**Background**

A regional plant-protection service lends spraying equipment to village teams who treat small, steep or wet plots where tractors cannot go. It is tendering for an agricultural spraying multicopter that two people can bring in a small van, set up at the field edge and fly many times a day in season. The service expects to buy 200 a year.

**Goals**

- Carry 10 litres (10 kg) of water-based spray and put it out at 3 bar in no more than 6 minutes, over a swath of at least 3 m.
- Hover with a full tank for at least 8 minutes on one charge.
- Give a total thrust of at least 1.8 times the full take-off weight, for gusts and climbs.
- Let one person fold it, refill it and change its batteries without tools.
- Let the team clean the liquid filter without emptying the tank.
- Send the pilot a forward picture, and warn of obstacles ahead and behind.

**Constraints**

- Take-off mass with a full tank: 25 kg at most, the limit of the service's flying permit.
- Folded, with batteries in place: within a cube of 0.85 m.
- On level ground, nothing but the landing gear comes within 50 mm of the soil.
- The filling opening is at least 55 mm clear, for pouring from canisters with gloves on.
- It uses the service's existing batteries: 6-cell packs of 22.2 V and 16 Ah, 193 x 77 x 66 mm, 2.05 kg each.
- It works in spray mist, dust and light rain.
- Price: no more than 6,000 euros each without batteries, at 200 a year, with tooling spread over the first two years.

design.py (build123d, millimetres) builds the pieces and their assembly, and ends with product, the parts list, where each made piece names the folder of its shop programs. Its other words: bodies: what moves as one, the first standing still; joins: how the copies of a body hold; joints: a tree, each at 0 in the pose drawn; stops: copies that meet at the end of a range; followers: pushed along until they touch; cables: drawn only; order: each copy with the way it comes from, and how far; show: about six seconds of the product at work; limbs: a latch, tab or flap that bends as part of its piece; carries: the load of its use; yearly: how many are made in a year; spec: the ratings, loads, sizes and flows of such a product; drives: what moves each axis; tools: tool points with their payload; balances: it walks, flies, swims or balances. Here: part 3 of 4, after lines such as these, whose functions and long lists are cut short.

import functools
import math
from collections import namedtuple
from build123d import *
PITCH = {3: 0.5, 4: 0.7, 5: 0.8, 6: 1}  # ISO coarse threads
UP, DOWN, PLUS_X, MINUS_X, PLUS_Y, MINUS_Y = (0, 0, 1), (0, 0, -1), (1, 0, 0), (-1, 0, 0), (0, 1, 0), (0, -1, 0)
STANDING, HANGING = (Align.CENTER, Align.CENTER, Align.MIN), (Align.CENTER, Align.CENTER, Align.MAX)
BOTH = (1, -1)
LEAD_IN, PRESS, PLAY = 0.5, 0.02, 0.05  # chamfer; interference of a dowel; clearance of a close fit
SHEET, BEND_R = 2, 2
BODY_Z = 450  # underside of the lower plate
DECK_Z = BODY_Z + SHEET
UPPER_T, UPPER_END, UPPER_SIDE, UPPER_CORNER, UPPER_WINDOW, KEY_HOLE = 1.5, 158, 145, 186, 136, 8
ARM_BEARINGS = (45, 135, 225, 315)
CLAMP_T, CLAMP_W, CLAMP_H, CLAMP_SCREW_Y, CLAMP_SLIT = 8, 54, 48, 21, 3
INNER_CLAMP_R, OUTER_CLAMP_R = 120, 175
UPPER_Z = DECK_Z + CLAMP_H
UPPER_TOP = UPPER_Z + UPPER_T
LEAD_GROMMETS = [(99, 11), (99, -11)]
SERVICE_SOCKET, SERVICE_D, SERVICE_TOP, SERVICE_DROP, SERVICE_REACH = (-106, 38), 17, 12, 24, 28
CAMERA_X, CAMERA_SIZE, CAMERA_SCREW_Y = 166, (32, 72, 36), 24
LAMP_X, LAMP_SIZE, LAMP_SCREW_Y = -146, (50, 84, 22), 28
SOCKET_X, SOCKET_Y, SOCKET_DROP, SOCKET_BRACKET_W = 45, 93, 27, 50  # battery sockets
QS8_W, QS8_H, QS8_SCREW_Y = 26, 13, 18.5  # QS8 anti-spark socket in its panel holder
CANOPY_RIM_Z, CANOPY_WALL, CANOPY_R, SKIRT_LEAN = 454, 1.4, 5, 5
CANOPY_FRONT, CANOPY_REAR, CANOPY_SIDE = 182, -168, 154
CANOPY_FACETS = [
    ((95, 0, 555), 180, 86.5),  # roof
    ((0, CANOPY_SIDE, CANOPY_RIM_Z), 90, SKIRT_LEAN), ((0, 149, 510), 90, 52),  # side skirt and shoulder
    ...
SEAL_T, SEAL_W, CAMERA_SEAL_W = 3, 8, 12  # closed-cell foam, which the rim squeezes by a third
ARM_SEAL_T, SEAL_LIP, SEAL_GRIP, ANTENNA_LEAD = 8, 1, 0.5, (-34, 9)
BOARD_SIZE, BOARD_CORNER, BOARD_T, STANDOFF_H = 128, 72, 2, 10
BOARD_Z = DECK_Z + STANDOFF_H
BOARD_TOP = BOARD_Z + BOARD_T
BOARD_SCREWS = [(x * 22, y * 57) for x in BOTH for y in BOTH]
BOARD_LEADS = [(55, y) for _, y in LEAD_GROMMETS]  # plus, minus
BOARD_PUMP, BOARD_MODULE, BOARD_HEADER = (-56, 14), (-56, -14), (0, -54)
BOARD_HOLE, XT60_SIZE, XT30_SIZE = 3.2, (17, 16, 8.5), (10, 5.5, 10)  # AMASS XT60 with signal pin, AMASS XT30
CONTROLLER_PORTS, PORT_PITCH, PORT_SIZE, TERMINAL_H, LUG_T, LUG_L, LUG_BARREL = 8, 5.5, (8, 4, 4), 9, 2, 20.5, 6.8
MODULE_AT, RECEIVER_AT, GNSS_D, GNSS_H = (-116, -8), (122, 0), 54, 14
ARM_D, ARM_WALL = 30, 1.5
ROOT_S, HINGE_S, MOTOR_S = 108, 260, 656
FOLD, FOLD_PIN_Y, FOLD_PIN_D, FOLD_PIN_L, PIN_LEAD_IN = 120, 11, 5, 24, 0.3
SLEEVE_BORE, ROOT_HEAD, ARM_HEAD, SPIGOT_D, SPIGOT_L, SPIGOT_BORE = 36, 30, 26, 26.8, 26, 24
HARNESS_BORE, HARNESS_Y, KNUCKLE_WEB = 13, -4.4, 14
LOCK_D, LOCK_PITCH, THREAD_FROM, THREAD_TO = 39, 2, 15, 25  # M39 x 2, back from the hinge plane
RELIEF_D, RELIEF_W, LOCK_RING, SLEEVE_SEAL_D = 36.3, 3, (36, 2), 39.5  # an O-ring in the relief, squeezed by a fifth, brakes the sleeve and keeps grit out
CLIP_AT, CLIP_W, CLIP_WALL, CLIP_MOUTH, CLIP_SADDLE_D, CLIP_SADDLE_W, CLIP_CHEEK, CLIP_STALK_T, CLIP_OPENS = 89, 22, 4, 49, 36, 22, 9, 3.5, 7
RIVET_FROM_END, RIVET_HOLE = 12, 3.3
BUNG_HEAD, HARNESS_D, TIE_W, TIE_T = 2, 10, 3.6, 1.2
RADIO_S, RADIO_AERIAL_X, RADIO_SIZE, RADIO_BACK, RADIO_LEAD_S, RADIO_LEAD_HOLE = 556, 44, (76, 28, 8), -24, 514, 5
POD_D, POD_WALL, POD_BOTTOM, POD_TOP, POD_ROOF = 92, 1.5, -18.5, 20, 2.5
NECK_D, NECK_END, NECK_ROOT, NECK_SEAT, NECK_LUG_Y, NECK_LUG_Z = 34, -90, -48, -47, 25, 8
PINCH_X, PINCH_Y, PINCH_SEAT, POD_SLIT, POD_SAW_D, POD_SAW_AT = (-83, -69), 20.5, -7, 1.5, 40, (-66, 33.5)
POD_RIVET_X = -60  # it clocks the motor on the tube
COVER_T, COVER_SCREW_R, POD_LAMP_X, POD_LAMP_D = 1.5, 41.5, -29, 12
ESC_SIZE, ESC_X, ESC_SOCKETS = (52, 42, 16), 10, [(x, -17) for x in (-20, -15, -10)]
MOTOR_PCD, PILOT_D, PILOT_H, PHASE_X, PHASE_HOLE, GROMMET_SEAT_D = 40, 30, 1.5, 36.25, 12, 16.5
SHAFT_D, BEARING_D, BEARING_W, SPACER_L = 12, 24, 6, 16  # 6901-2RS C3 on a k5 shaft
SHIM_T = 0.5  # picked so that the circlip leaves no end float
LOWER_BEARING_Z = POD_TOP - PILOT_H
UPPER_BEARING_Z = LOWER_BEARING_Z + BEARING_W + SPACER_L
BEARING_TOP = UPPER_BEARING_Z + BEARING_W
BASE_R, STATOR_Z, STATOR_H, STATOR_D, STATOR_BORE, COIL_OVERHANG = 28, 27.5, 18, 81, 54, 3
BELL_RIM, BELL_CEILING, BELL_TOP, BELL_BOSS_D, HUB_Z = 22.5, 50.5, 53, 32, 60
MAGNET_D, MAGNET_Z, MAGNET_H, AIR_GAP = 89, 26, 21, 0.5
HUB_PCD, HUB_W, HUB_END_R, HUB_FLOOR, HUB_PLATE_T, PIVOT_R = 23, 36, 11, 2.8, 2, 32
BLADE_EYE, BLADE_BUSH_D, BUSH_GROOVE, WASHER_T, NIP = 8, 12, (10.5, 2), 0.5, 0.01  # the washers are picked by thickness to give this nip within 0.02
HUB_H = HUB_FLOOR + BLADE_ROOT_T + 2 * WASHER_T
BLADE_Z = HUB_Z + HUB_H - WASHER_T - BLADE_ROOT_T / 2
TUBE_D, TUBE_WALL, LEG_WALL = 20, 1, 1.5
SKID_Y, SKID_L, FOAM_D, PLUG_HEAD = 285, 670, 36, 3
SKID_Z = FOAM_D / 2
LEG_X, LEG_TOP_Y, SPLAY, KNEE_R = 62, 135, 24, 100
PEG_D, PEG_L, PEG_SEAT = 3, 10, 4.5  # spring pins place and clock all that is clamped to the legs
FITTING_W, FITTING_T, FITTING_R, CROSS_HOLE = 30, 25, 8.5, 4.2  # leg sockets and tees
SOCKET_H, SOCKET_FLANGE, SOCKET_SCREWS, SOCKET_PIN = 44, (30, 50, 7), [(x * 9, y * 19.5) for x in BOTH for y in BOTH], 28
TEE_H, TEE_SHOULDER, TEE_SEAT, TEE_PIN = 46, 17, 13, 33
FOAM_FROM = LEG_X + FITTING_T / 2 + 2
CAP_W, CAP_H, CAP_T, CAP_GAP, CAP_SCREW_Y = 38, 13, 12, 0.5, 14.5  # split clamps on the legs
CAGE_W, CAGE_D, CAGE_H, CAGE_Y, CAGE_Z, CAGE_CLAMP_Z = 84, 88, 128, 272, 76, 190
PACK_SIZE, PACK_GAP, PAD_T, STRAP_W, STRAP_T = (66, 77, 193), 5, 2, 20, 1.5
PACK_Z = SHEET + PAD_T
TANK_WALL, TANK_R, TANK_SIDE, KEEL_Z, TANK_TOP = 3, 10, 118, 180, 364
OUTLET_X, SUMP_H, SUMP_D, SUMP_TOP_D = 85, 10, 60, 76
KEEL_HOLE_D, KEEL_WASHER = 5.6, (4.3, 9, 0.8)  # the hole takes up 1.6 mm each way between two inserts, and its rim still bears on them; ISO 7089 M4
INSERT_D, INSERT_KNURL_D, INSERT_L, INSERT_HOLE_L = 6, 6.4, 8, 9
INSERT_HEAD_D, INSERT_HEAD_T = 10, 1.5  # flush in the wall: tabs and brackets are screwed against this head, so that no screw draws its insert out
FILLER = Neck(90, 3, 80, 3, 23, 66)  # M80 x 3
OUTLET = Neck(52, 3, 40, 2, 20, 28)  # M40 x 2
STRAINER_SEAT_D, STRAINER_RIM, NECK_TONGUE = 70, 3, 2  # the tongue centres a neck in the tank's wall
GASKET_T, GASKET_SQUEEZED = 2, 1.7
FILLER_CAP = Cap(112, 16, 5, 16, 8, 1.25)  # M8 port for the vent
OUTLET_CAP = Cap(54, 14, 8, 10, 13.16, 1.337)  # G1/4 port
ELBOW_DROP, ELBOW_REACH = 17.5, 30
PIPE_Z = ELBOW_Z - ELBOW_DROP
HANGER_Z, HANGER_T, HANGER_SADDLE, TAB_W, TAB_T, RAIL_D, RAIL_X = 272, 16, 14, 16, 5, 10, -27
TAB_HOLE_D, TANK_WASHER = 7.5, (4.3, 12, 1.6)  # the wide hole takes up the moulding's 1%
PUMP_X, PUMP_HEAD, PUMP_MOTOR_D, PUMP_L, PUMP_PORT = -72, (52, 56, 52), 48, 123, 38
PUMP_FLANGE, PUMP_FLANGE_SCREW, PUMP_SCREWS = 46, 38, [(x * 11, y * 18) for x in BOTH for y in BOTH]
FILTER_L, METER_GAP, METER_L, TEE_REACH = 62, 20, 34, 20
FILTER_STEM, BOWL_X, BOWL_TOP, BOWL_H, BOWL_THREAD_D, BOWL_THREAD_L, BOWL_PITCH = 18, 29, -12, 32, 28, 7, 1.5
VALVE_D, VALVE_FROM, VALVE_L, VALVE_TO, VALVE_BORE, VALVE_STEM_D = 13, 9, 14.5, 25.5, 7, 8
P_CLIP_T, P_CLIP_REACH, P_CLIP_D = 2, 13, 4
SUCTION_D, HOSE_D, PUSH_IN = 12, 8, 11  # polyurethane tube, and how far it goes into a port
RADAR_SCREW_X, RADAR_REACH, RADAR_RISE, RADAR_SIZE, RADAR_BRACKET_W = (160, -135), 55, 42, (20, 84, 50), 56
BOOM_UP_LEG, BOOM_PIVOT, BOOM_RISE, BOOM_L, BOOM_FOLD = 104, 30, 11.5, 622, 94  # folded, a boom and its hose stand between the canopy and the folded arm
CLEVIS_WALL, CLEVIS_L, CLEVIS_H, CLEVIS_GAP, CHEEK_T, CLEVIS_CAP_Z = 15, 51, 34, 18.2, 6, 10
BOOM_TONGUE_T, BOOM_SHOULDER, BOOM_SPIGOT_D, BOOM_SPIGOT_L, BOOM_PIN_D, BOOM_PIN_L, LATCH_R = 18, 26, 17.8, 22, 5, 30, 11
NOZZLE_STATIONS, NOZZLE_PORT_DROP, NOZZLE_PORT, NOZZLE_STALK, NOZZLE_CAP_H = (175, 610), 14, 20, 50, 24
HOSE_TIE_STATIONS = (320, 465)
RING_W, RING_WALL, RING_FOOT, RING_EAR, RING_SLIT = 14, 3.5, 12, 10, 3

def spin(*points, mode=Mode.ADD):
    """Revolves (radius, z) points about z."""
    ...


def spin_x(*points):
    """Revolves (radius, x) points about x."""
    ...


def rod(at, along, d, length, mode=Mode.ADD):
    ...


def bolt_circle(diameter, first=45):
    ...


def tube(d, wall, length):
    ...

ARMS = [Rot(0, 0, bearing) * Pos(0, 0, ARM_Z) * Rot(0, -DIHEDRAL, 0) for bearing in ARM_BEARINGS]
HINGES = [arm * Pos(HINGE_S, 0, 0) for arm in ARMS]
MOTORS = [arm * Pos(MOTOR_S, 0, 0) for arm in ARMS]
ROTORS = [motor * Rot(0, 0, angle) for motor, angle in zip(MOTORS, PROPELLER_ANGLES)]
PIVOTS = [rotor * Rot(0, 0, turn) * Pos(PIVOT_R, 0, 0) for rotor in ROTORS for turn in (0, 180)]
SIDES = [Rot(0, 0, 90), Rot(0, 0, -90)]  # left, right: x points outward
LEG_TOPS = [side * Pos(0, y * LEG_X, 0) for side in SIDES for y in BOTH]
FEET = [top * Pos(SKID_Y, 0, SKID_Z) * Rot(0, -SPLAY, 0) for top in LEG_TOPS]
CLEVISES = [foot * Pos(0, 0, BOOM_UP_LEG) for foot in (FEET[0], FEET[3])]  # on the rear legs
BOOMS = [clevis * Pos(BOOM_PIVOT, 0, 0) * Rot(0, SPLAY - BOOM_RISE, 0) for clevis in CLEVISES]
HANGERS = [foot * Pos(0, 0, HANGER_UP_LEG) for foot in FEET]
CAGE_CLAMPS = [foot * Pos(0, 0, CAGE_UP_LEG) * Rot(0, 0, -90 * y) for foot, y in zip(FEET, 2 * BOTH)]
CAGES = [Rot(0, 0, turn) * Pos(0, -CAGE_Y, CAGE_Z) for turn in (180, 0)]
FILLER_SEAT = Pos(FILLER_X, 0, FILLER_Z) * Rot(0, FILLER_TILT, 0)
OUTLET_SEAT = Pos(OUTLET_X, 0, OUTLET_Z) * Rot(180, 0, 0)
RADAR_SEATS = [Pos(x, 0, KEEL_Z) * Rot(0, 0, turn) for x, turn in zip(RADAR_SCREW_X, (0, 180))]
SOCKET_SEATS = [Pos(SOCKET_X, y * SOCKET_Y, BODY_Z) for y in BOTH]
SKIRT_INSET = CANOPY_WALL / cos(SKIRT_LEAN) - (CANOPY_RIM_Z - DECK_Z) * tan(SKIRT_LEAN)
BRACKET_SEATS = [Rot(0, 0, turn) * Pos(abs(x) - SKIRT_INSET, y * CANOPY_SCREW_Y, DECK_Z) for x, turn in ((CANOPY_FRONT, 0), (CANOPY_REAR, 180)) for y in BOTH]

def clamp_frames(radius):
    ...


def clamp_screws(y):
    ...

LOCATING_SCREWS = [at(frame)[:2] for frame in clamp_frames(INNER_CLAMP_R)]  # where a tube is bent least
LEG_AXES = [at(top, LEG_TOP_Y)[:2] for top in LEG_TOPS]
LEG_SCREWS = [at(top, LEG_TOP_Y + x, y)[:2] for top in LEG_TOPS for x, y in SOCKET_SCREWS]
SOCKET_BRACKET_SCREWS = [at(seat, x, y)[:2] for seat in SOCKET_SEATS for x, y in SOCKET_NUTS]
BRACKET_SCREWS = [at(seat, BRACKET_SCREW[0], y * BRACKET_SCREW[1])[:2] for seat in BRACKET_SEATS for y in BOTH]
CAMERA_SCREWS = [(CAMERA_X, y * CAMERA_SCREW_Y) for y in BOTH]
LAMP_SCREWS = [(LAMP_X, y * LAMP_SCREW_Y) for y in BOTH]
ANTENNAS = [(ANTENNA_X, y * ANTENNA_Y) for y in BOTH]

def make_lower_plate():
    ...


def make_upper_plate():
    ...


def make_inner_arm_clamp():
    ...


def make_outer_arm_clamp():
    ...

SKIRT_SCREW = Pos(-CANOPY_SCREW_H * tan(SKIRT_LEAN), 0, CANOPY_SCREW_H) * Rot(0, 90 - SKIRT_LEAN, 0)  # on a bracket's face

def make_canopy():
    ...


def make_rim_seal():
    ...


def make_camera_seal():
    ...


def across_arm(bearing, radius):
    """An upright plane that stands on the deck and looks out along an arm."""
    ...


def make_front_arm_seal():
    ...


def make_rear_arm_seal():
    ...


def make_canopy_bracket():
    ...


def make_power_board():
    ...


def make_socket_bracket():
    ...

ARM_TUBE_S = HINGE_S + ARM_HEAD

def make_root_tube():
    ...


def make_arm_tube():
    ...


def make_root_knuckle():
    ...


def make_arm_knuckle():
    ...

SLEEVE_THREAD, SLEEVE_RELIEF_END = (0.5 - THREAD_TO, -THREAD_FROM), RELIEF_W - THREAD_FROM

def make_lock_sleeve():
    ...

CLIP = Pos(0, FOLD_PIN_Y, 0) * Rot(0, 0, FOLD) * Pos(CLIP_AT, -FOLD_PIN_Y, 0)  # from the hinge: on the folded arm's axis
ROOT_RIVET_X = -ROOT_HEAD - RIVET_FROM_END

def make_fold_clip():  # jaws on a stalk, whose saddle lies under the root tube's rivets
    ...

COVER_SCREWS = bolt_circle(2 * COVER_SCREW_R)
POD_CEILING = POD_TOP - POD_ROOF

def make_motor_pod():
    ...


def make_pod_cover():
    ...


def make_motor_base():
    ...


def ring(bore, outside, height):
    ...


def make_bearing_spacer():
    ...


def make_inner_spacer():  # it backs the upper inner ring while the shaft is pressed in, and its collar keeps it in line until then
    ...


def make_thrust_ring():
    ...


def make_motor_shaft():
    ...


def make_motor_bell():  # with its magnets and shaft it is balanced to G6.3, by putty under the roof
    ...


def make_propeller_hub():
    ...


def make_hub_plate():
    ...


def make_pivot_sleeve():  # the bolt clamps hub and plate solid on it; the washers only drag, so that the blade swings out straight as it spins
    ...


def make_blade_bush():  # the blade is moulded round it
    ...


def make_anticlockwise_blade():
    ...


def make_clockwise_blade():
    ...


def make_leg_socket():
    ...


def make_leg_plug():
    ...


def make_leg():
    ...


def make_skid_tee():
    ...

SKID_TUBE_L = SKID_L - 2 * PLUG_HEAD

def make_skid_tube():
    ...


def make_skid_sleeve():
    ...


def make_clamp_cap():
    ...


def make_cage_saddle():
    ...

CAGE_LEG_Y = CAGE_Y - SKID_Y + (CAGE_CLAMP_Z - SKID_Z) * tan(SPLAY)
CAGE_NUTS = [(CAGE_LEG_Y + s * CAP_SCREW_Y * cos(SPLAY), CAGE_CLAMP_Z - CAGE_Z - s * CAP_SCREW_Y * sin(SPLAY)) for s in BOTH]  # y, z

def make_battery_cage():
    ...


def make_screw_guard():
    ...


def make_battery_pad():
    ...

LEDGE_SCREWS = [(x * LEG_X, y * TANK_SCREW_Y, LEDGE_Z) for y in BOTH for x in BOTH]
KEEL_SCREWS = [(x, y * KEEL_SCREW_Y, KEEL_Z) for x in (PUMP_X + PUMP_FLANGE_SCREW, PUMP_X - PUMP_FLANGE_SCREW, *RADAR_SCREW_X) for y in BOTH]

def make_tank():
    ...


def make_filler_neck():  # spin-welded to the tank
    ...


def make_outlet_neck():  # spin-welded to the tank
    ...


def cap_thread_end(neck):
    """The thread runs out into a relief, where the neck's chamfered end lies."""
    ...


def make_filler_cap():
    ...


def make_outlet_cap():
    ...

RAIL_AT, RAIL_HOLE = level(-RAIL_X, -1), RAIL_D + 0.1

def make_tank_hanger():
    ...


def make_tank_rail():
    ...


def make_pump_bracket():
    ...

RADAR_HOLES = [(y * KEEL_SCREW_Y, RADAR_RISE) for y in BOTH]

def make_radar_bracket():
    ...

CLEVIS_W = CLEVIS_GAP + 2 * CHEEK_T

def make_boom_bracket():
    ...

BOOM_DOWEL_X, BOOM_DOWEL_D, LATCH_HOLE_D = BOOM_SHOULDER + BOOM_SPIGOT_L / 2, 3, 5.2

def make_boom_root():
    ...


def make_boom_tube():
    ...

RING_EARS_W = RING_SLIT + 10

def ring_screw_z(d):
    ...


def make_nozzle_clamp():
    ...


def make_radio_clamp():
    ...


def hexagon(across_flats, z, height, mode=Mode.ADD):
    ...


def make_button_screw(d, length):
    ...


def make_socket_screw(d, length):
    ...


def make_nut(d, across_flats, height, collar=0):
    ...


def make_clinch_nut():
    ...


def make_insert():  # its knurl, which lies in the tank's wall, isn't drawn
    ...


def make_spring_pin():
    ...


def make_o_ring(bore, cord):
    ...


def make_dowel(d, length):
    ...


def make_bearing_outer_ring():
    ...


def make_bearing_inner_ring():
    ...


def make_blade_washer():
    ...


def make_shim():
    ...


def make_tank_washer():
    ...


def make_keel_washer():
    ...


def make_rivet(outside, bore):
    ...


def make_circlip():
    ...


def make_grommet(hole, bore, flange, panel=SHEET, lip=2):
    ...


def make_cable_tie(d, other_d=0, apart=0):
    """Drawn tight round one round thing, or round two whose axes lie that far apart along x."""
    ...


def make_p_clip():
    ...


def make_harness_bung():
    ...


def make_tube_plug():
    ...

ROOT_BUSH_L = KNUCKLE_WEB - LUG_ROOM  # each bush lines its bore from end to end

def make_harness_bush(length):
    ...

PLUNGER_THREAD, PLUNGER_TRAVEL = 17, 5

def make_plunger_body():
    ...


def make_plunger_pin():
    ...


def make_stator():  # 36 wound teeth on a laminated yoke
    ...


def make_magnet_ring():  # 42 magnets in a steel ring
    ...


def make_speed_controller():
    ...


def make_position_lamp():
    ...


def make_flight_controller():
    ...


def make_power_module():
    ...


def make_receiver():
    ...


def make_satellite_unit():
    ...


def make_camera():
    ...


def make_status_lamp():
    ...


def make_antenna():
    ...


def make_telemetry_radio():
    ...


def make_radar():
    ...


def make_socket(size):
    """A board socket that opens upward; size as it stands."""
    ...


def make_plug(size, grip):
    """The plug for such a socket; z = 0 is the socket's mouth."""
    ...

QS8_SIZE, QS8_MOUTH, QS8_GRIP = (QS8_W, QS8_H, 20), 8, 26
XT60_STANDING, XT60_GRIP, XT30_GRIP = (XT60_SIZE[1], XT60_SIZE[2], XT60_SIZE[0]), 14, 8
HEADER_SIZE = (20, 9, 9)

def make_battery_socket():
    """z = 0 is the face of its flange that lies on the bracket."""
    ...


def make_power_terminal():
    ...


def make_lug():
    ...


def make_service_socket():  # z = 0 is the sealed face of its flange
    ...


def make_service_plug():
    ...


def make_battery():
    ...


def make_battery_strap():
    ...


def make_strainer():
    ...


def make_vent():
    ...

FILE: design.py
def make_elbow():
    with BuildPart() as elbow:
        hexagon(16, 0, 5.5)
        Cylinder(OUTLET_CAP.port / 2, 7, align=HANGING)
        rod((0, 0, 5.5), UP, 22, VALVE_TO - 5.5)
        rod((0, 0, ELBOW_DROP), PLUS_X, 15, ELBOW_REACH)
        rod((ELBOW_REACH - 3, 0, ELBOW_DROP), MINUS_X, 21, 14)
        rod((0, 0, -7), UP, VALVE_BORE, ELBOW_DROP, Mode.SUBTRACT)
        rod((0, 0, VALVE_FROM), UP, VALVE_D + PLAY, VALVE_L + PLAY, Mode.SUBTRACT)
        rod((0, 0, VALVE_FROM), UP, VALVE_STEM_D + PLAY, VALVE_TO, Mode.SUBTRACT)
        rod((0, 0, ELBOW_DROP), PLUS_X, VALVE_BORE, ELBOW_REACH, Mode.SUBTRACT)
        rod((ELBOW_REACH, 0, ELBOW_DROP), MINUS_X, SUCTION_D, FILTER_STEM, Mode.SUBTRACT)
    return elbow.part


def make_valve_plug():  # its lever lies along the pipe when it is open
    with BuildPart() as plug:
        rod((0, 0, VALVE_FROM), UP, VALVE_D, VALVE_L)
        rod((0, 0, VALVE_FROM), UP, VALVE_STEM_D, VALVE_TO + 7 - VALVE_FROM)
        with Locations((0, 0, VALVE_TO + 1)):
            Box(26, 6, 6, align=(Align.MAX, Align.CENTER, Align.MIN))
        rod((0, 0, VALVE_FROM), UP, VALVE_BORE + 0.4, ELBOW_DROP + 4 - VALVE_FROM, Mode.SUBTRACT)
        rod((0, 0, ELBOW_DROP), PLUS_X, VALVE_BORE, VALVE_D, Mode.SUBTRACT)
    return plug.part


def make_gasket(neck):
    return ring(neck.bore, neck.thread_d, GASKET_T)


def make_hose(d, length):
    with BuildPart() as hose:
        tube(d, d / 8, length)
    return hose.part


def make_filter():
    inlet = BOWL_X - 9
    with BuildPart() as head:
        spin_x((0, -FILTER_STEM), (SUCTION_D / 2, -FILTER_STEM), (SUCTION_D / 2, 4), (9, 6), (9, FILTER_L), (0, FILTER_L))
        rod((BOWL_X, 0, BOWL_TOP), UP, BOWL_THREAD_D + 4, -BOWL_TOP)
        rod((BOWL_X, 0, BOWL_TOP), DOWN, BOWL_THREAD_D, BOWL_THREAD_L)
        rod((-FILTER_STEM, 0, 0), PLUS_X, 8, FILTER_STEM + inlet + 3, Mode.SUBTRACT)
        rod((BOWL_X - 4, 0, 0), PLUS_X, 8, FILTER_L, Mode.SUBTRACT)
        for x, d in ((inlet, 5.5), (BOWL_X, 7)):  # down outside the gauze, and up inside it
            rod((x, 0, 0), DOWN, d, BOWL_THREAD_L - BOWL_TOP, Mode.SUBTRACT)
        rod((FILTER_L, 0, 0), MINUS_X, SUCTION_D, PUSH_IN, Mode.SUBTRACT)
    return head.part


def make_filter_bowl():  # its gauze and seal aren't drawn
    r = BOWL_THREAD_D / 2
    with BuildPart() as bowl:
        spin((r, 0), (r + 2, 0), (r + 2, -BOWL_THREAD_L - 3), (r, -BOWL_THREAD_L - 5), (r - 1, 3 - BOWL_H), (r - 4, -BOWL_H), (0, -BOWL_H), (0, 2 - BOWL_H), (r - 4.5, 2 - BOWL_H),
             (r - 3, 4 - BOWL_H), (r - 2, -BOWL_THREAD_L), (r, -BOWL_THREAD_L))
    return bowl.part


PUMP_BACK = PUMP_HEAD[1] / 2 - PUMP_L


def make_pump():
    side = PUMP_HEAD[1] / 2
    with BuildPart() as pump:
        Box(*PUMP_HEAD)
        fillet(pump.edges().filter_by(Axis.Y), 6)
        rod((0, -side, 0), MINUS_Y, PUMP_MOTOR_D, -PUMP_BACK - side)
        chamfer(pump.edges().sort_by(Axis.Y)[0], 2)
        rod((0, 0, 0), PLUS_X, 18, PUMP_PORT)
        rod((0, 0, 0), MINUS_X, 14, PUMP_PORT)
        rod((-PUMP_PORT, 0, 0), PLUS_X, 6, 2 * PUMP_PORT, Mode.SUBTRACT)
        rod((PUMP_PORT, 0, 0), MINUS_X, SUCTION_D, PUSH_IN, Mode.SUBTRACT)
        rod((-PUMP_PORT, 0, 0), PLUS_X, HOSE_D, PUSH_IN, Mode.SUBTRACT)
        rod((0, -side - 6, 0), MINUS_Y, 27, 44, Mode.SUBTRACT)  # rooms for the rotor, the eccentric and the shaft
        rod((0, -10, 0), MINUS_Y, 30, 12, Mode.SUBTRACT)
        rod((0, -10, 0), MINUS_Y, 6 + PLAY, PUMP_L, Mode.SUBTRACT)
        for x, y in PUMP_SCREWS:
            rod((x, y, PUMP_HEAD[2] / 2), DOWN, 4, 8, Mode.SUBTRACT)
    return pump.part


def make_pump_rotor():
    with BuildPart() as rotor:
        rod((0, PUMP_BACK, 0), PLUS_Y, 6, -PUMP_BACK - 12)
        rod((0, -PUMP_HEAD[1] / 2 - 6.2, 0), MINUS_Y, 26, 43.6)
        rod((1.5, -12, 0), MINUS_Y, 24, 8)
    return rotor.part


def make_flow_meter():
    with BuildPart() as meter:
        rod((-PUSH_IN, 0, 0), PLUS_X, 14, METER_L)
        rod((0, 0, 0), PLUS_X, HOSE_D, METER_L)
        rod((10, 0, -9), UP, 24, 22)
        rod((0, 0, 0), PLUS_X, 6, METER_L, Mode.SUBTRACT)
        rod((0, 0, 0), MINUS_X, HOSE_D, PUSH_IN, Mode.SUBTRACT)
    return meter.part


def push_in_ports(centre, reach, ways):
    for along in ways:
        rod(centre, along, 6, reach, Mode.SUBTRACT)
        rod(Vector(centre) + Vector(along) * (reach - PUSH_IN), along, HOSE_D, PUSH_IN, Mode.SUBTRACT)


def make_hose_tee():
    with BuildPart() as tee:
        rod((0, -TEE_REACH, 0), PLUS_Y, 15, 2 * TEE_REACH)
        rod((0, 0, 0), MINUS_X, 14, TEE_REACH)
        push_in_ports((0, 0, 0), TEE_REACH, (MINUS_X, PLUS_Y, MINUS_Y))
    return tee.part


NOZZLE_THREAD_D, NOZZLE_THREAD_L = 14, 10  # M14 x 1.5


def make_nozzle_body():
    valve = 12 - NOZZLE_STALK
    with BuildPart() as body:
        rod((0, 0, 0), UP, 6, 9)
        rod((0, 0, 0), DOWN, 17, NOZZLE_STALK)
        rod((0, 0, 0), DOWN, NOZZLE_THREAD_D, NOZZLE_STALK + NOZZLE_THREAD_L)
        rod((-NOZZLE_PORT, 0, -NOZZLE_PORT_DROP), PLUS_X, 14, 2 * NOZZLE_PORT)
        rod((0, 0, valve), PLUS_Y, 13, 13)  # anti-drip valve
        rod((0, 13, valve), PLUS_Y, 20, 11)
        push_in_ports((0, 0, -NOZZLE_PORT_DROP), NOZZLE_PORT, (PLUS_X, MINUS_X))
        rod((0, 0, -NOZZLE_PORT_DROP), DOWN, 5, NOZZLE_STALK, Mode.SUBTRACT)
    return body.part


def make_nozzle_cap():
    r = NOZZLE_THREAD_D / 2
    with BuildPart() as cap:
        spin((0.6, -NOZZLE_THREAD_L), (r, -NOZZLE_THREAD_L), (r, 0), (12, 0), (12.5, -14), (9, -19), (5, -19), (4, -NOZZLE_CAP_H), (0.6, -NOZZLE_CAP_H))
        with Locations((0, 12, -1), (0, -12, -1)):  # wings for the fingers
            Box(5, 7, 14, align=HANGING)
        with Locations((0, 0, -NOZZLE_CAP_H)):  # the slit that spreads the fan
            Box(12, 1.4, 2, align=STANDING, mode=Mode.SUBTRACT)
    return cap.part


def make_blanking_plug():
    with BuildPart() as plug:
        spin_x((0, -PUSH_IN), (HOSE_D / 2, -PUSH_IN), (HOSE_D / 2, 0), (5, 0), (5, 4), (0, 4))
    return plug.part


# ================================================================ Places
FLIP, ALONG_X = Rot(180, 0, 0), Rot(0, 90, 0)
ARM_SOCKETS = [Rot(0, 0, bearing) * Pos(BOARD_CORNER, 0, BOARD_TOP + XT60_SIZE[2] / 2) * ALONG_X * Rot(0, 0, 90) for bearing in ARM_BEARINGS]  # at their mouths

SMALL_SOCKETS = [Pos(*place, BOARD_TOP) * Rot(0, 0, 90) for place in (BOARD_PUMP, BOARD_MODULE)]
HEADER = Pos(*BOARD_HEADER, BOARD_TOP)
BATTERY_SOCKETS = [seat * Pos(0, 0, -SOCKET_DROP) * Rot(0, -90, 0) * Rot(0, 0, 90) for seat in SOCKET_SEATS]
RADIO = ARMS[0] * Pos(RADIO_S, 0, -ARM_D / 2 - RING_FOOT)
FILLER_TOP = FILLER_SEAT * Pos(0, 0, FILLER.height + GASKET_SQUEEZED)
OUTLET_TOP = OUTLET_SEAT * Pos(0, 0, OUTLET.height + GASKET_SQUEEZED)
FILTER = Pos(OUTLET_X - ELBOW_REACH, 0, PIPE_Z) * Rot(0, 0, 180)
PUMP = Pos(PUMP_X, 0, PIPE_Z)
METER = PUMP * Rot(0, 0, 180) * Pos(PUMP_PORT + METER_GAP, 0, 0)
HOSE_TEE = METER * Pos(METER_L - PUSH_IN + TEE_REACH, 0, 0)
SUCTION_FROM, SUCTION_TO = PUMP_X + PUMP_PORT - PUSH_IN, OUTLET_X - ELBOW_REACH - FILTER_L + PUSH_IN
HOSE_Z, HOSE_END = -TUBE_D / 2 - RING_FOOT - NOZZLE_PORT_DROP, NOZZLE_PORT - PUSH_IN  # from a nozzle clamp's centre
RADARS = [seat * Pos(RADAR_REACH, 0, RADAR_RISE) for seat in RADAR_SEATS]
NOZZLE_CLAMPS = [boom * Pos(x, 0, 0) for boom in BOOMS for x in NOZZLE_STATIONS]
NOZZLES = [clamp * Pos(0, 0, -TUBE_D / 2 - RING_FOOT) * Rot(0, 0, turn) for clamp, turn in zip(NOZZLE_CLAMPS, (0, 0, 180, 180))]
LATCHES = [clevis * Pos(BOOM_PIVOT + LATCH_R, 0, 0) * Rot(-90 * y, 0, 0) for clevis, y in zip(CLEVISES, BOTH)]  # knobs to the rear
PLUNGERS = [latch * Pos(0, 0, BOOM_TONGUE_T / 2 + 0.4 + PLUNGER_THREAD) for latch in LATCHES]
CAGE_CAPS = [clamp * Rot(0, 0, 180) for clamp in CAGE_CLAMPS]
CLEVIS_CAPS = [clevis * Pos(0, 0, z * CLEVIS_CAP_Z) * Rot(0, 0, 180) for clevis in CLEVISES for z in BOTH]
SKIDS = [side * Pos(SKID_Y, 0, SKID_Z) * Rot(0, -SPLAY, 0) * Rot(0, 0, 90) for side in SIDES]
BEARINGS = [motor * Pos(0, 0, z) for motor in MOTORS for z in (LOWER_BEARING_Z, UPPER_BEARING_Z)]
HUB_PLATE_TOP = HUB_Z + HUB_H + HUB_PLATE_T
PHASE_GROMMET = Pos(PHASE_X, 0, POD_CEILING)
GUARDS = [Pos(x * (CAGE_W / 2 - SHEET), CAGE_LEG_Y, CAGE_CLAMP_Z - CAGE_Z) * Rot(-SPLAY, 0, 0) * Rot(0, -90 * x, 0) * Rot(0, 0, 90) for x in BOTH]
ARM_SEALS = [across_arm(bearing, UPPER_CORNER + ARM_SEAL_T / 2).location * Rot(0, turn, 0) * Pos(0, 0, -ARM_SEAL_T / 2) for bearing, turn in zip(ARM_BEARINGS, (0, 0, 180, 180))]
CAMERA_SEAL = Pos(CANOPY_FRONT - SKIRT_INSET, 0, DECK_Z) * Rot(0, -SKIRT_LEAN, 0) * Pos(-SEAL_T, 0, SEAL_T) * Plane.YZ.location
# The compass hangs under the middle of the roof, where the fields of the leads cancel
ROOF_AT, _, ROOF_RISE = CANOPY_FACETS[0]
GNSS = Pos(*ROOF_AT) * Rot(0, ROOF_RISE - 90, 0) * Pos(-ROOF_AT[0], 0, -CANOPY_WALL - GNSS_H)
SERVICE = Pos(*SERVICE_SOCKET, BODY_Z)
PEGS = [seat * Pos(TUBE_D / 2 + PEG_SEAT - PEG_L, 0, 0) for seat in [hanger * Rot(0, 0, 180) for hanger in HANGERS] + CAGE_CLAMPS + CLEVISES]
LOOM_D = 8.5
LEG_TIES = [place * Rot(0, 0, 90) for place in (LEG_TOPS[0] * Pos(LEG_TOP_Y, 0, BODY_Z - SOCKET_H - 22), HANGERS[0] * Pos(0, 0, 50))]  # x points aft
P_CLIP_TURNS = {0: 90, 2: 180, 4: 90}  # by keel screw
P_CLIPS = [Pos(*KEEL_SCREWS[k]) * Pos(0, 0, -SHEET) * Rot(0, 0, turn) * FLIP for k, turn in P_CLIP_TURNS.items()]
BARE_KEEL_SCREWS = [seat for k, seat in enumerate(KEEL_SCREWS) if k not in P_CLIP_TURNS]
ELBOW = OUTLET_TOP * Pos(0, 0, OUTLET_CAP.roof) * Rot(0, 0, 180)
BOWL = FILTER * Pos(BOWL_X, 0, BOWL_TOP)


def over(points, z):
    return [Pos(x, y, z) for x, y in points]


def under(points, z):
    return [Pos(x, y, z) * FLIP for x, y in points]


def cap_screws(frames):
    return [frame * Pos(CAP_H, y * CAP_SCREW_Y, 0) * ALONG_X for frame in frames for y in BOTH]


def copies(piece, places):
    return [place * piece for place in places]


def within(frames, *places):
    return [frame * place for frame in frames for place in places]


if __name__ == "__main__":
    assembly = Compound(children=[
        Pos(0, 0, BODY_Z) * make_lower_plate(),  # Lower plate-1
        Pos(0, 0, UPPER_Z) * make_upper_plate(),  # Upper plate-1
        *copies(make_inner_arm_clamp(), clamp_frames(INNER_CLAMP_R)),  # Inner arm clamp
        *copies(make_outer_arm_clamp(), clamp_frames(OUTER_CLAMP_R)),  # Outer arm clamp
        *copies(make_button_screw(4, 10), under(clamp_screws(CLAMP_SCREW_Y) + clamp_screws(-CLAMP_SCREW_Y), BODY_Z)),  # Clamp screw
        *copies(make_button_screw(4, 10), over(clamp_screws(-CLAMP_SCREW_Y), UPPER_TOP)),  # Upper plate screw
        *copies(make_socket_screw(4, 40), over(clamp_screws(CLAMP_SCREW_Y), UPPER_TOP)),  # Clamp bolt
        *copies(make_button_screw(4, 16), over(LOCATING_SCREWS, UPPER_TOP)),  # Locating screw
        Location() * make_canopy(),  # Canopy-1
        *copies(make_canopy_bracket(), BRACKET_SEATS),  # Canopy bracket
        *copies(make_button_screw(3, 8), under(BRACKET_SCREWS, BODY_Z)),  # Bracket screw
        *copies(make_button_screw(3, 8), within(BRACKET_SEATS, SKIRT_SCREW * Pos(0, 0, CANOPY_WALL))),  # Canopy screw
        Pos(0, 0, DECK_Z) * make_rim_seal(),  # Rim seal-1
        *copies(make_front_arm_seal(), ARM_SEALS[::3]),  # Front arm seal
        *copies(make_rear_arm_seal(), ARM_SEALS[1:3]),  # Rear arm seal
        CAMERA_SEAL * make_camera_seal(),  # Camera seal-1
        *copies(make_nut(3, 5.5, STANDOFF_H), over(BOARD_SCREWS, DECK_Z)),  # Standoff
        *copies(make_button_screw(3, 6), under(BOARD_SCREWS, BODY_Z)),  # Standoff screw
        Pos(0, 0, BOARD_Z) * make_power_board(),  # Power board-1
        *copies(make_button_screw(3, 6), over(BOARD_SCREWS, BOARD_TOP)),  # Board screw
        *copies(make_power_terminal(), over(BOARD_LEADS, BOARD_TOP)),  # Power terminal
        *copies(make_lug(), over(BOARD_LEADS, BOARD_TOP + TERMINAL_H)),  # Lead lug
        *copies(make_button_screw(6, 8), over(BOARD_LEADS, BOARD_TOP + TERMINAL_H + LUG_T)),  # Terminal screw
        *copies(make_socket(XT60_STANDING), within(ARM_SOCKETS, Pos(0, 0, -XT60_SIZE[0]))),  # Arm socket
        *copies(make_plug(XT60_STANDING, XT60_GRIP), ARM_SOCKETS),  # Arm plug
        *copies(make_socket(XT30_SIZE), SMALL_SOCKETS),  # Small socket
        *copies(make_plug(XT30_SIZE, XT30_GRIP), within(SMALL_SOCKETS, Pos(0, 0, XT30_SIZE[2]))),  # Small plug
        HEADER * make_socket(HEADER_SIZE),  # Signal header-1
        HEADER * Pos(0, 0, HEADER_SIZE[2]) * make_plug(HEADER_SIZE, XT30_GRIP),  # Signal plug-1
        Pos(0, 0, BOARD_TOP) * make_flight_controller(),  # Flight controller-1
        Pos(*MODULE_AT, DECK_Z) * make_power_module(),  # Power module-1
        Pos(*RECEIVER_AT, DECK_Z) * make_receiver(),  # Receiver-1
        GNSS * make_satellite_unit(),  # Satellite unit-1
        Pos(CAMERA_X, 0, DECK_Z) * make_camera(),  # Camera-1
        *copies(make_button_screw(3, 8), under(CAMERA_SCREWS, BODY_Z)),  # Camera screw
        Pos(LAMP_X, 0, BODY_Z) * FLIP * make_status_lamp(),  # Status lamp-1
        *copies(make_button_screw(3, 8), over(LAMP_SCREWS, DECK_Z)),  # Lamp screw
        *copies(make_antenna(), over(ANTENNAS, BODY_Z)),  # Antenna
        *copies(make_nut(6, 10, 3), over(ANTENNAS, DECK_Z)),  # Antenna nut
        *copies(make_grommet(12, 8, 15), over(LEAD_GROMMETS, BODY_Z)),  # Lead grommet
        SERVICE * make_service_socket(),  # Service socket-1
        SERVICE * Pos(0, 0, SHEET) * make_nut(SERVICE_D, 21, 4),  # Service nut-1
        SERVICE * make_service_plug(),  # Service plug-1
        *copies(make_socket_bracket(), SOCKET_SEATS),  # Socket bracket
        *copies(make_clinch_nut(), under(SOCKET_BRACKET_SCREWS, BODY_Z - SHEET)),  # Socket bracket nut
        *copies(make_button_screw(4, 8), over(SOCKET_BRACKET_SCREWS, DECK_Z)),  # Socket bracket screw
        *copies(make_battery_socket(), BATTERY_SOCKETS),  # Battery socket
        *copies(make_button_screw(3, 6), within(BATTERY_SOCKETS, *over([(x * QS8_SCREW_Y, 0) for x in BOTH], SHEET))),  # Battery socket screw
        *copies(make_plug(QS8_SIZE, QS8_GRIP), within(BATTERY_SOCKETS, Pos(0, 0, QS8_MOUTH))),  # Battery plug
        *copies(make_root_tube(), within(ARMS, Pos(ROOT_S, 0, 0))),  # Root tube
        *copies(make_root_knuckle(), HINGES),  # Root knuckle
        *copies(make_o_ring(*LOCK_RING), within(HINGES, Pos(-THREAD_TO - RELIEF_W / 2, 0, 0) * ALONG_X)),  # Lock ring
        *copies(make_fold_clip(), within(HINGES, CLIP)),  # Fold clip
        *copies(make_rivet(CLIP_SADDLE_D, SPIGOT_BORE), within(HINGES, *[turn * Pos(ROOT_RIVET_X, 0, CLIP_SADDLE_D / 2) for turn in (Location(), FLIP)])),  # Root rivet
        *copies(make_harness_bung(), within(ARMS, Pos(ROOT_S, 0, 0))),  # Harness bung
        *copies(make_cable_tie(HARNESS_D), within(ARMS, Pos(ROOT_S - BUNG_HEAD, 0, 0) * Rot(0, -90, 0))),  # Cable tie
        *copies(make_dowel(FOLD_PIN_D, FOLD_PIN_L), within(HINGES, Pos(0, FOLD_PIN_Y, -FOLD_PIN_L / 2))),  # Fold pin
        *copies(make_harness_bush(ROOT_BUSH_L), within(HINGES, Pos(-KNUCKLE_WEB, HARNESS_Y, 0) * Rot(0, 0, 180))),  # Root bush
        *copies(make_arm_knuckle(), HINGES),  # Arm knuckle
        *copies(make_harness_bush(KNUCKLE_WEB), within(HINGES, Pos(KNUCKLE_WEB, HARNESS_Y, 0))),  # Arm bush
        *copies(make_arm_tube(), within(ARMS, Pos(ARM_TUBE_S, 0, 0))),  # Arm tube
        *copies(make_rivet(ARM_D, SPIGOT_BORE), within(HINGES, *[turn * Pos(ARM_HEAD + RIVET_FROM_END, 0, ARM_D / 2) for turn in (Location(), FLIP)])),  # Arm rivet
        *copies(make_lock_sleeve(), HINGES),  # Lock sleeve
        ARMS[0] * Pos(RADIO_S, 0, 0) * make_radio_clamp(),  # Radio clamp-1
        ARMS[0] * Pos(RADIO_S, RING_EARS_W / 2, ring_screw_z(ARM_D)) * Rot(-90, 0, 0) * make_button_screw(3, 12),  # Radio clamp screw-1
        RADIO * make_telemetry_radio(),  # Telemetry radio-1
        ARMS[0] * Pos(RADIO_LEAD_S, 0, -ARM_D / 2) * make_grommet(RADIO_LEAD_HOLE, 3, 8, ARM_WALL, 1.5),  # Radio grommet-1
        *copies(make_motor_pod(), MOTORS),  # Motor pod
        *copies(make_socket_screw(4, 16), within(MOTORS, *under([(x, PINCH_Y) for x in PINCH_X], PINCH_SEAT))),  # Pod screw
        *copies(make_rivet(NECK_D, ARM_D - 2 * ARM_WALL), within(MOTORS, Pos(POD_RIVET_X, 0, NECK_D / 2))),  # Pod rivet
        *copies(make_pod_cover(), within(MOTORS, Pos(0, 0, POD_BOTTOM - COVER_T))),  # Pod cover
        *copies(make_button_screw(3, 8), within(MOTORS, *under(COVER_SCREWS, POD_BOTTOM - COVER_T))),  # Cover screw
        *copies(make_speed_controller(), within(MOTORS, Pos(ESC_X, 0, POD_BOTTOM))),  # Speed controller
        *copies(make_position_lamp(), within(MOTORS, Pos(POD_LAMP_X, 0, POD_BOTTOM - COVER_T))),  # Position lamp
        *copies(make_grommet(PHASE_HOLE, 8, 15.5), within(MOTORS, PHASE_GROMMET)),  # Phase grommet
        *copies(make_motor_base(), MOTORS),  # Motor base
        *copies(make_button_screw(4, 10), within(MOTORS, *under(bolt_circle(MOTOR_PCD, 0), POD_CEILING))),  # Motor screw
        *copies(make_stator(), within(MOTORS, Pos(0, 0, STATOR_Z))),  # Stator
        *copies(make_bearing_outer_ring(), BEARINGS),  # Bearing outer ring
        *copies(make_bearing_inner_ring(), BEARINGS),  # Bearing inner ring
        *copies(make_bearing_spacer(), within(MOTORS, Pos(0, 0, LOWER_BEARING_Z + BEARING_W))),  # Bearing spacer
        *copies(make_thrust_ring(), within(MOTORS, Pos(0, 0, BEARING_TOP))),  # Thrust ring
        *copies(make_inner_spacer(), within(MOTORS, Pos(0, 0, LOWER_BEARING_Z + BEARING_W))),  # Inner spacer
        *copies(make_shim(), within(MOTORS, Pos(0, 0, BELL_CEILING - SHIM_T))),  # Shim
        *copies(make_motor_shaft(), ROTORS),  # Motor shaft
        *copies(make_circlip(), within(ROTORS, Pos(0, 0, LOWER_BEARING_Z - 1))),  # Circlip
        *copies(make_motor_bell(), ROTORS),  # Motor bell
        *copies(make_magnet_ring(), within(ROTORS, Pos(0, 0, MAGNET_Z))),  # Magnet ring
        *copies(make_propeller_hub(), within(ROTORS, Pos(0, 0, HUB_Z))),  # Propeller hub
        *copies(make_hub_plate(), within(ROTORS, Pos(0, 0, HUB_Z + HUB_H))),  # Hub plate
        *copies(make_button_screw(3, 20), within(ROTORS, *over(bolt_circle(HUB_PCD), HUB_PLATE_TOP))),  # Hub screw
        *copies(make_anticlockwise_blade(), within(PIVOTS[0:2] + PIVOTS[4:6], Pos(0, 0, BLADE_Z))),  # Anticlockwise blade
        *copies(make_clockwise_blade(), within(PIVOTS[2:4] + PIVOTS[6:8], Pos(0, 0, BLADE_Z))),  # Clockwise blade
        *copies(make_pivot_sleeve(), within(PIVOTS, Pos(0, 0, HUB_Z + HUB_FLOOR))),  # Pivot sleeve
        *copies(make_blade_bush(), within(PIVOTS, Pos(0, 0, BLADE_Z))),  # Blade bush
        *copies(make_blade_washer(), within(PIVOTS, Pos(0, 0, HUB_Z + HUB_FLOOR))),  # Lower blade washer
        *copies(make_blade_washer(), within(PIVOTS, Pos(0, 0, HUB_Z + HUB_H - WASHER_T))),  # Upper blade washer
        *copies(make_button_screw(5, 22), within(PIVOTS, Pos(0, 0, HUB_PLATE_TOP))),  # Blade bolt
        *copies(make_nut(5, 8, 4.7, 1.5), within(PIVOTS, Pos(0, 0, HUB_Z) * FLIP)),  # Blade nut
        *copies(make_leg_socket(), within(LEG_TOPS, Pos(LEG_TOP_Y, 0, BODY_Z))),  # Leg socket
        *copies(make_button_screw(4, 8), over(LEG_SCREWS, DECK_Z)),  # Leg socket screw
        *copies(make_leg(), LEG_TOPS),  # Leg
        *copies(make_button_screw(4, 30), within(LEG_TOPS, Pos(LEG_TOP_Y + FITTING_W / 2, 0, BODY_Z - SOCKET_PIN) * ALONG_X)),  # Leg screw
        *copies(make_leg_plug(), over(LEG_AXES, UPPER_Z)),  # Leg plug
        *copies(make_button_screw(5, 12), over(LEG_AXES, UPPER_TOP)),  # Leg top screw
        *copies(make_skid_tee(), FEET),  # Skid tee
        *copies(make_button_screw(4, 30), within(FEET, *[Pos(FITTING_W / 2, 0, z) * ALONG_X for z in (0, TEE_PIN)])),  # Tee screw
        *copies(make_skid_tube(), within(SKIDS, Pos(-SKID_TUBE_L / 2, 0, 0))),  # Skid tube
        *copies(make_skid_sleeve(), within(SKIDS, *[Rot(0, 0, turn) * Pos(FOAM_FROM, 0, 0) for turn in (0, 180)])),  # Skid sleeve
        *copies(make_tube_plug(), within(SKIDS, *[Rot(0, 0, turn) * Pos(SKID_TUBE_L / 2, 0, 0) * ALONG_X for turn in (0, 180)])),  # Skid plug
        *copies(make_tank_hanger(), HANGERS),  # Tank hanger
        *copies(make_tank_rail(), within(HANGERS[::2], Pos(RAIL_AT[0], TAB_W / 2, RAIL_AT[1]) * Rot(0, 0, -90))),  # Tank rail
        *copies(make_clamp_cap(), HANGERS + CAGE_CAPS + CLEVIS_CAPS),  # Clamp cap
        *copies(make_button_screw(4, 25), cap_screws(HANGERS)),  # Hanger screw
        *copies(make_spring_pin(), PEGS),  # Locating pin
        *copies(make_cable_tie(TUBE_D, LOOM_D, (TUBE_D + LOOM_D) / 2), LEG_TIES),  # Leg tie
        Location() * make_tank(),  # Tank-1
        *copies(make_insert(), [Pos(*seat) * FLIP for seat in LEDGE_SCREWS + KEEL_SCREWS]),  # Insert
        *copies(make_tank_washer(), [Pos(x, y, z - TAB_T) * FLIP for x, y, z in LEDGE_SCREWS]),  # Tank washer
        *copies(make_button_screw(4, 12), [Pos(x, y, z - TAB_T - TANK_WASHER[2]) * FLIP for x, y, z in LEDGE_SCREWS]),  # Tank screw
        *copies(make_keel_washer(), [Pos(x, y, z - SHEET) * FLIP for x, y, z in BARE_KEEL_SCREWS]),  # Keel washer
        *copies(make_button_screw(4, 10), [Pos(x, y, z - SHEET - KEEL_WASHER[2]) * FLIP for x, y, z in BARE_KEEL_SCREWS]),  # Keel screw
        *copies(make_p_clip(), P_CLIPS),  # Lead clip
        *copies(make_button_screw(4, 10), within(P_CLIPS, Pos(0, 0, P_CLIP_T))),  # Clip screw
        FILLER_SEAT * make_filler_neck(),  # Filler neck-1
        FILLER_SEAT * Pos(0, 0, FILLER.height - STRAINER_RIM) * make_strainer(),  # Strainer-1
        FILLER_TOP * make_filler_cap(),  # Filler cap-1
        FILLER_TOP * FLIP * make_gasket(FILLER),  # Filler gasket-1
        FILLER_TOP * Pos(0, 0, FILLER_CAP.roof) * make_vent(),  # Vent-1
        FILLER_TOP * FLIP * make_nut(8, 13, 4),  # Vent nut-1
        OUTLET_SEAT * make_outlet_neck(),  # Outlet neck-1
        OUTLET_TOP * make_outlet_cap(),  # Outlet cap-1
        OUTLET_TOP * FLIP * make_gasket(OUTLET),  # Outlet gasket-1
        ELBOW * make_elbow(),  # Outlet elbow-1
        ELBOW * make_valve_plug(),  # Valve plug-1
        FILTER * make_filter(),  # Filter-1
        BOWL * make_filter_bowl(),  # Filter bowl-1
        Pos(SUCTION_FROM, 0, PIPE_Z) * make_hose(SUCTION_D, SUCTION_TO - SUCTION_FROM),  # Suction hose-1
        Pos(PUMP_X, 0, KEEL_Z) * make_pump_bracket(),  # Pump bracket-1
        PUMP * make_pump(),  # Pump-1
        PUMP * make_pump_rotor(),  # Pump rotor-1
        *copies(make_button_screw(4, 8), within([PUMP], *over(PUMP_SCREWS, PUMP_HEAD[2] / 2 + SHEET))),  # Pump screw
        METER * Pos(-METER_GAP - PUSH_IN, 0, 0) * make_hose(HOSE_D, METER_GAP + PUSH_IN),  # Pressure hose-1
        METER * make_flow_meter(),  # Flow meter-1
        HOSE_TEE * make_hose_tee(),  # Hose tee-1
        *copies(make_radar_bracket(), RADAR_SEATS),  # Radar bracket
        *copies(make_radar(), RADARS),  # Radar
        *copies(make_button_screw(4, 8), within(RADARS, *[Pos(-SHEET, y, 0) * Rot(0, -90, 0) for y, _ in RADAR_HOLES])),  # Radar screw
        *copies(make_cage_saddle(), CAGE_CLAMPS),  # Cage saddle
        *copies(make_battery_cage(), CAGES),  # Battery cage
        *copies(make_clinch_nut(), within(CAGES, *[Pos(x * (CAGE_W / 2 - SHEET), y, z) * Rot(0, -90 * x, 0) for x in BOTH for y, z in CAGE_NUTS])),  # Cage nut
        *copies(make_socket_screw(4, 40), cap_screws(CAGE_CAPS)),  # Cage screw
        *copies(make_screw_guard(), within(CAGES, *GUARDS)),  # Screw guard
        *copies(make_battery_pad(), within(CAGES, Pos(0, PACK_GAP, SHEET))),  # Battery pad
        *copies(make_battery(), within(CAGES, Pos(0, PACK_GAP, PACK_Z))),  # Battery
        *copies(make_battery_strap(), CAGES),  # Battery strap
        *copies(make_boom_bracket(), CLEVISES),  # Boom bracket
        *copies(make_button_screw(4, 20), cap_screws(CLEVIS_CAPS)),  # Boom bracket screw
        *copies(make_dowel(BOOM_PIN_D, BOOM_PIN_L), within(CLEVISES, Pos(BOOM_PIVOT, BOOM_PIN_L / 2, 0) * Rot(90, 0, 0))),  # Boom pin
        *copies(make_plunger_body(), PLUNGERS),  # Latch body
        *copies(make_plunger_pin(), PLUNGERS),  # Latch pin
        *copies(make_nut(10, 16, 5), within(LATCHES, Pos(0, 0, CLEVIS_W / 2))),  # Latch nut
        *copies(make_boom_root(), BOOMS),  # Boom root
        *copies(make_boom_tube(), within(BOOMS, Pos(BOOM_SHOULDER, 0, 0))),  # Boom tube
        *copies(make_dowel(BOOM_DOWEL_D, TUBE_D), within(BOOMS, Pos(BOOM_DOWEL_X, TUBE_D / 2, 0) * Rot(90, 0, 0))),  # Boom dowel
        *copies(make_tube_plug(), within(BOOMS, Pos(BOOM_L, 0, 0) * ALONG_X)),  # Boom plug
        *copies(make_nozzle_clamp(), NOZZLE_CLAMPS),  # Nozzle clamp
        *copies(make_button_screw(3, 12), within(NOZZLE_CLAMPS, Pos(0, RING_EARS_W / 2, ring_screw_z(TUBE_D)) * Rot(-90, 0, 0))),  # Nozzle clamp screw
        *copies(make_nozzle_body(), NOZZLES),  # Nozzle body
        *copies(make_nozzle_cap(), within(NOZZLES, Pos(0, 0, -NOZZLE_STALK))),  # Nozzle cap
        *copies(make_blanking_plug(), within(NOZZLE_CLAMPS[1::2], Pos(NOZZLE_PORT, 0, HOSE_Z))),  # Blanking plug

        *copies(make_hose(HOSE_D, NOZZLE_STATIONS[1] - NOZZLE_STATIONS[0] - 2 * HOSE_END), within(NOZZLE_CLAMPS[::2], Pos(HOSE_END, 0, HOSE_Z))),  # Boom hose
        *copies(make_cable_tie(TUBE_D, HOSE_D, -HOSE_Z), within(BOOMS, *[Pos(x, 0, 0) * ALONG_X for x in HOSE_TIE_STATIONS])),  # Hose tie
    ])


# ================================================================ The product
BLACK, BRIGHT, STAINLESS = "#1b1b1d anodised aluminium", "aluminium", "stainless steel"
HOSE, RED_LEAD, BLACK_LEAD = "#e4e6e2 plastic", "red rubber", "black rubber"
AL6061, AL7075, AL5052 = "aluminium 6061-T6", "aluminium 7075-T6", "aluminium 5052-H32"
CARBON, LAMINATE = "carbon fibre", "black plastic"  # with a glass ply on each face; the metal that touches it is anodised, stainless or, under the power board, brass
FOUR, TWO = range(4), range(2)
HANDS = ("left", "right")


def made(name, material, finish=BLACK, **more):
    return {name: {"folder": name.lower().replace(" ", "_"), "material": material, "finish": finish, **more}}


def standard(bought, *names, finish=STAINLESS):
    return {name: {"bought": bought, "finish": finish} for name in names}


def unit(name, bought, material, finish, grams, **more):
    return {name: {"bought": bought, "material": material, "finish": finish, "grams": grams, **more}}


def thread(male, d, start, end, pitch=0):
    return {"male": male, "d": d, "pitch": pitch or PITCH[d], "from": list(start), "to": list(end)}


def neck_thread(neck):
    return [thread(True, neck.thread_d, (0, 0, neck.height), (0, 0, neck.flange_h + 1.5 * neck.pitch), neck.pitch)]


def cap_threads(cap, neck):
    return [thread(False, neck.thread_d, (0, 0, -cap.skirt), (0, 0, cap_thread_end(neck)), neck.pitch), thread(False, cap.port, (0, 0, cap.roof), (0, 0, 0), cap.port_pitch)]


def one(name, k=0):
    return f"{name}-{k + 1}"


def some(name, count, k=0):
    """The k-th set of that many copies."""
    return [one(name, k * count + i) for i in range(count)]


def each(k, *names):
    return [one(name, k) for name in names]


def blade_copy(n):
    return one(("Anticlockwise blade", "Clockwise blade")[n // 2 % 2], n // 4 * 2 + n % 2)


def put(names, source=UP, travel=30, **more):
    return {"put": [names] if isinstance(names, str) else names, "from": list(source), "travel": travel, **more}


def first(name):
    return {"put": [name] if isinstance(name, str) else name}


def tied(names):
    return {"put": names, "in_place": "tied"}


def group(name, *steps):
    return {"group": name, "steps": list(steps)}


MOTOR = "frameless outrunner motor 8118, 36 slots 42 poles, 100 KV, 50 V 60 A"
PUMP_UNIT = "brushless motor 48 V 60 W with controller and diaphragm pump head, 5 l/min, 3.5 bar, IP67"
PLUNGER = "index plunger M10x1, pin 5, travel 5, no rest position"
VALVE = "angle ball valve G1/4 to 12 mm push-in, swivelling, quarter turn, 10 bar"
LINE_FILTER = "suction filter 80 mesh with screw-off bowl, 12 mm stem and push-in port"
CABLE_TIE = "cable tie 3.6 x 140, nylon, 180 N"
GROMMET = "rubber grommet for a 12 mm hole, 12 x 8, 2 mm panel"
BUSH = "nylon cable bush for a 13 mm hole, 11 mm bore, rounded mouths"
BLADE_WASHER = "PTFE thrust washer 8.2 x 22 x 0.5"
TUBE_PLUG = "tube end plug or cap, plug for tube dia. 20 x 1-2"

pieces = {
    **made("Lower plate", CARBON, LAMINATE), **made("Upper plate", CARBON, LAMINATE), **made("Inner arm clamp", AL6061), **made("Outer arm clamp", AL6061),
    **made("Canopy", "ABS", "#ffb01e plastic"), **made("Canopy bracket", AL6061), **made("Power board", "FR4", "black plastic"), **made("Socket bracket", AL5052),
    **made("Rim seal", "foam", "black foam"), **made("Front arm seal", "foam", "black foam"), **made("Rear arm seal", "foam", "black foam"), **made("Camera seal", "foam", "black foam"),
    **made("Root tube", CARBON, LAMINATE), **made("Arm tube", CARBON, LAMINATE), **made("Arm knuckle", AL7075), **made("Fold clip", "acetal (POM)", "black plastic"),
    **made("Root knuckle", AL7075, threads=[thread(True, LOCK_D, (-THREAD_FROM, 0, 0), (-THREAD_TO, 0, 0), LOCK_PITCH)]),
    **made("Lock sleeve", AL6061, threads=[thread(False, LOCK_D, *[(x, 0, 0) for x in SLEEVE_THREAD], LOCK_PITCH)]),
    **made("Radio clamp", AL6061), **made("Motor pod", AL6061), **made("Pod cover", AL5052), **made("Motor base", AL6061),
    **made("Bearing spacer", AL6061, BRIGHT), **made("Thrust ring", "stainless steel 303", STAINLESS), **made("Motor shaft", "stainless steel 420", STAINLESS),
    **made("Motor bell", AL6061), **made("Propeller hub", AL7075), **made("Hub plate", AL7075), **made("Pivot sleeve", "stainless steel 303", STAINLESS),
    **made("Anticlockwise blade", "PA6-GF30", "black plastic"), **made("Clockwise blade", "PA6-GF30", "black plastic"), **made("Blade bush", "phosphor bronze", "bronze"),
    **made("Inner spacer", AL6061, BRIGHT), **made("Leg plug", AL6061),
    **made("Leg socket", AL6061), **made("Leg", AL6061), **made("Skid tee", AL6061), **made("Skid tube", CARBON, LAMINATE), **made("Skid sleeve", "foam", "black foam"),
    **made("Tank hanger", AL6061), **made("Tank rail", AL6061), **made("Clamp cap", AL6061, BRIGHT), **made("Cage saddle", AL6061, BRIGHT), **made("Battery cage", AL5052, BRIGHT),
    **made("Battery pad", "rubber EPDM", "black rubber"), **made("Screw guard", "rubber EPDM", "black rubber"),
    **made("Tank", "HDPE", "#f1efe4 plastic"), **made("Pump bracket", AL5052), **made("Radar bracket", AL5052, BRIGHT),
    **made("Filler neck", "HDPE", "#f1efe4 plastic", threads=neck_thread(FILLER)), **made("Filler cap", "PP", "black plastic", threads=cap_threads(FILLER_CAP, FILLER)),
    **made("Outlet neck", "HDPE", "#f1efe4 plastic", threads=neck_thread(OUTLET)), **made("Outlet cap", "PP", "black plastic", threads=cap_threads(OUTLET_CAP, OUTLET)),
    **made("Boom bracket", AL6061), **made("Boom root", AL6061), **made("Boom tube", CARBON, LAMINATE), **made("Nozzle clamp", AL6061),

    **standard("ISO7380 M3x6", "Standoff screw", "Board screw", "Battery socket screw"),
    **standard("ISO7380 M3x8", "Bracket screw", "Canopy screw", "Camera screw", "Lamp screw", "Cover screw"),
    **standard("ISO7380 M3x12", "Radio clamp screw", "Nozzle clamp screw"), **standard("ISO7380 M3x20", "Hub screw"),
    **standard("ISO7380 M4x8", "Socket bracket screw", "Leg socket screw", "Pump screw", "Radar screw"), **standard("ISO7089 M4", "Keel washer"),
    **standard("ISO7380 M4x10", "Clamp screw", "Upper plate screw", "Motor screw", "Keel screw", "Clip screw"), **standard("ISO7380 M4x12", "Tank screw"),
    **standard("ISO7380 M4x16", "Locating screw"), **standard("ISO7380 M5x12", "Leg top screw"), **standard("ISO7380 M6x8", "Terminal screw"),
    **standard("ISO7380 M4x20", "Boom bracket screw"), **standard("ISO7380 M4x25", "Hanger screw"), **standard("ISO7380 M4x30", "Leg screw", "Tee screw"),
    **standard("ISO4762 M4x16", "Pod screw"), **standard("ISO4762 M4x40", "Clamp bolt", "Cage screw"), **standard("ISO7380 M5x22", "Blade bolt"),
    **standard("ISO7040 M5", "Blade nut"), **standard("ISO4035 M6", "Antenna nut"), **standard("ISO4035 M10x1", "Latch nut"), **standard("ISO4035 M8", "Vent nut"),
    **standard("CLINCH M4", "Socket bracket nut", "Cage nut"), **standard("ORING 36x2", "Lock ring", finish="black rubber"),
    **unit("Insert", f"brass heat-set insert M4, {INSERT_D} x {INSERT_L}, {INSERT_KNURL_D} over its knurl, with a head {INSERT_HEAD_D} x {INSERT_HEAD_T}", "brass", "brass", 1.7,
           threads=[thread(False, 4, (0, 0, 0), (0, 0, -INSERT_L))]),
    **unit("Tank washer", "thick washer DIN 7349 M4, 12 x 1.6, stainless", "stainless steel 304", STAINLESS, 1.2),
    **unit("Locating pin", "slotted spring pin ISO 8752 3 x 10, stainless", "stainless spring steel 301", STAINLESS, 0.3),
    **standard("ISO2338 3x20", "Boom dowel"),
    **unit("Shim", "shim ring 12 x 18 x 0.5, stainless, DIN 988", "stainless steel 304", STAINLESS, 0.5),
    **unit("Lower blade washer", BLADE_WASHER, "PTFE", "white plastic", 0.3), **unit("Upper blade washer", BLADE_WASHER, "PTFE", "white plastic", 0.3),
    **unit("Fold pin", "hardened stainless dowel pin 5 m6 x 24, ISO 8734 C1", "stainless steel 420", STAINLESS, 3.6),
    **unit("Boom pin", "hardened stainless dowel pin 5 m6 x 30, ISO 8734 C1", "stainless steel 420", STAINLESS, 4.5),
    **standard("BEARING 6901", "Bearing outer ring", "Bearing inner ring"),
    **unit("Root rivet", "blind rivet 3.2 x 10, dome, stainless, grip 5 to 7", "stainless steel 304", STAINLESS, 0.9, set=True),
    **unit("Arm rivet", "blind rivet 3.2 x 6, dome, stainless, grip 1.5 to 3.5", "stainless steel 304", STAINLESS, 0.7, set=True),
    **unit("Pod rivet", "blind rivet 3.2 x 8, dome, stainless, grip 3 to 5", "stainless steel 304", STAINLESS, 0.8, set=True),
    **unit("Circlip", "shaft circlip DIN 471 12 x 1, groove 11.5 x 1.1", "stainless spring steel 301", STAINLESS, 0.5, flexible=True),
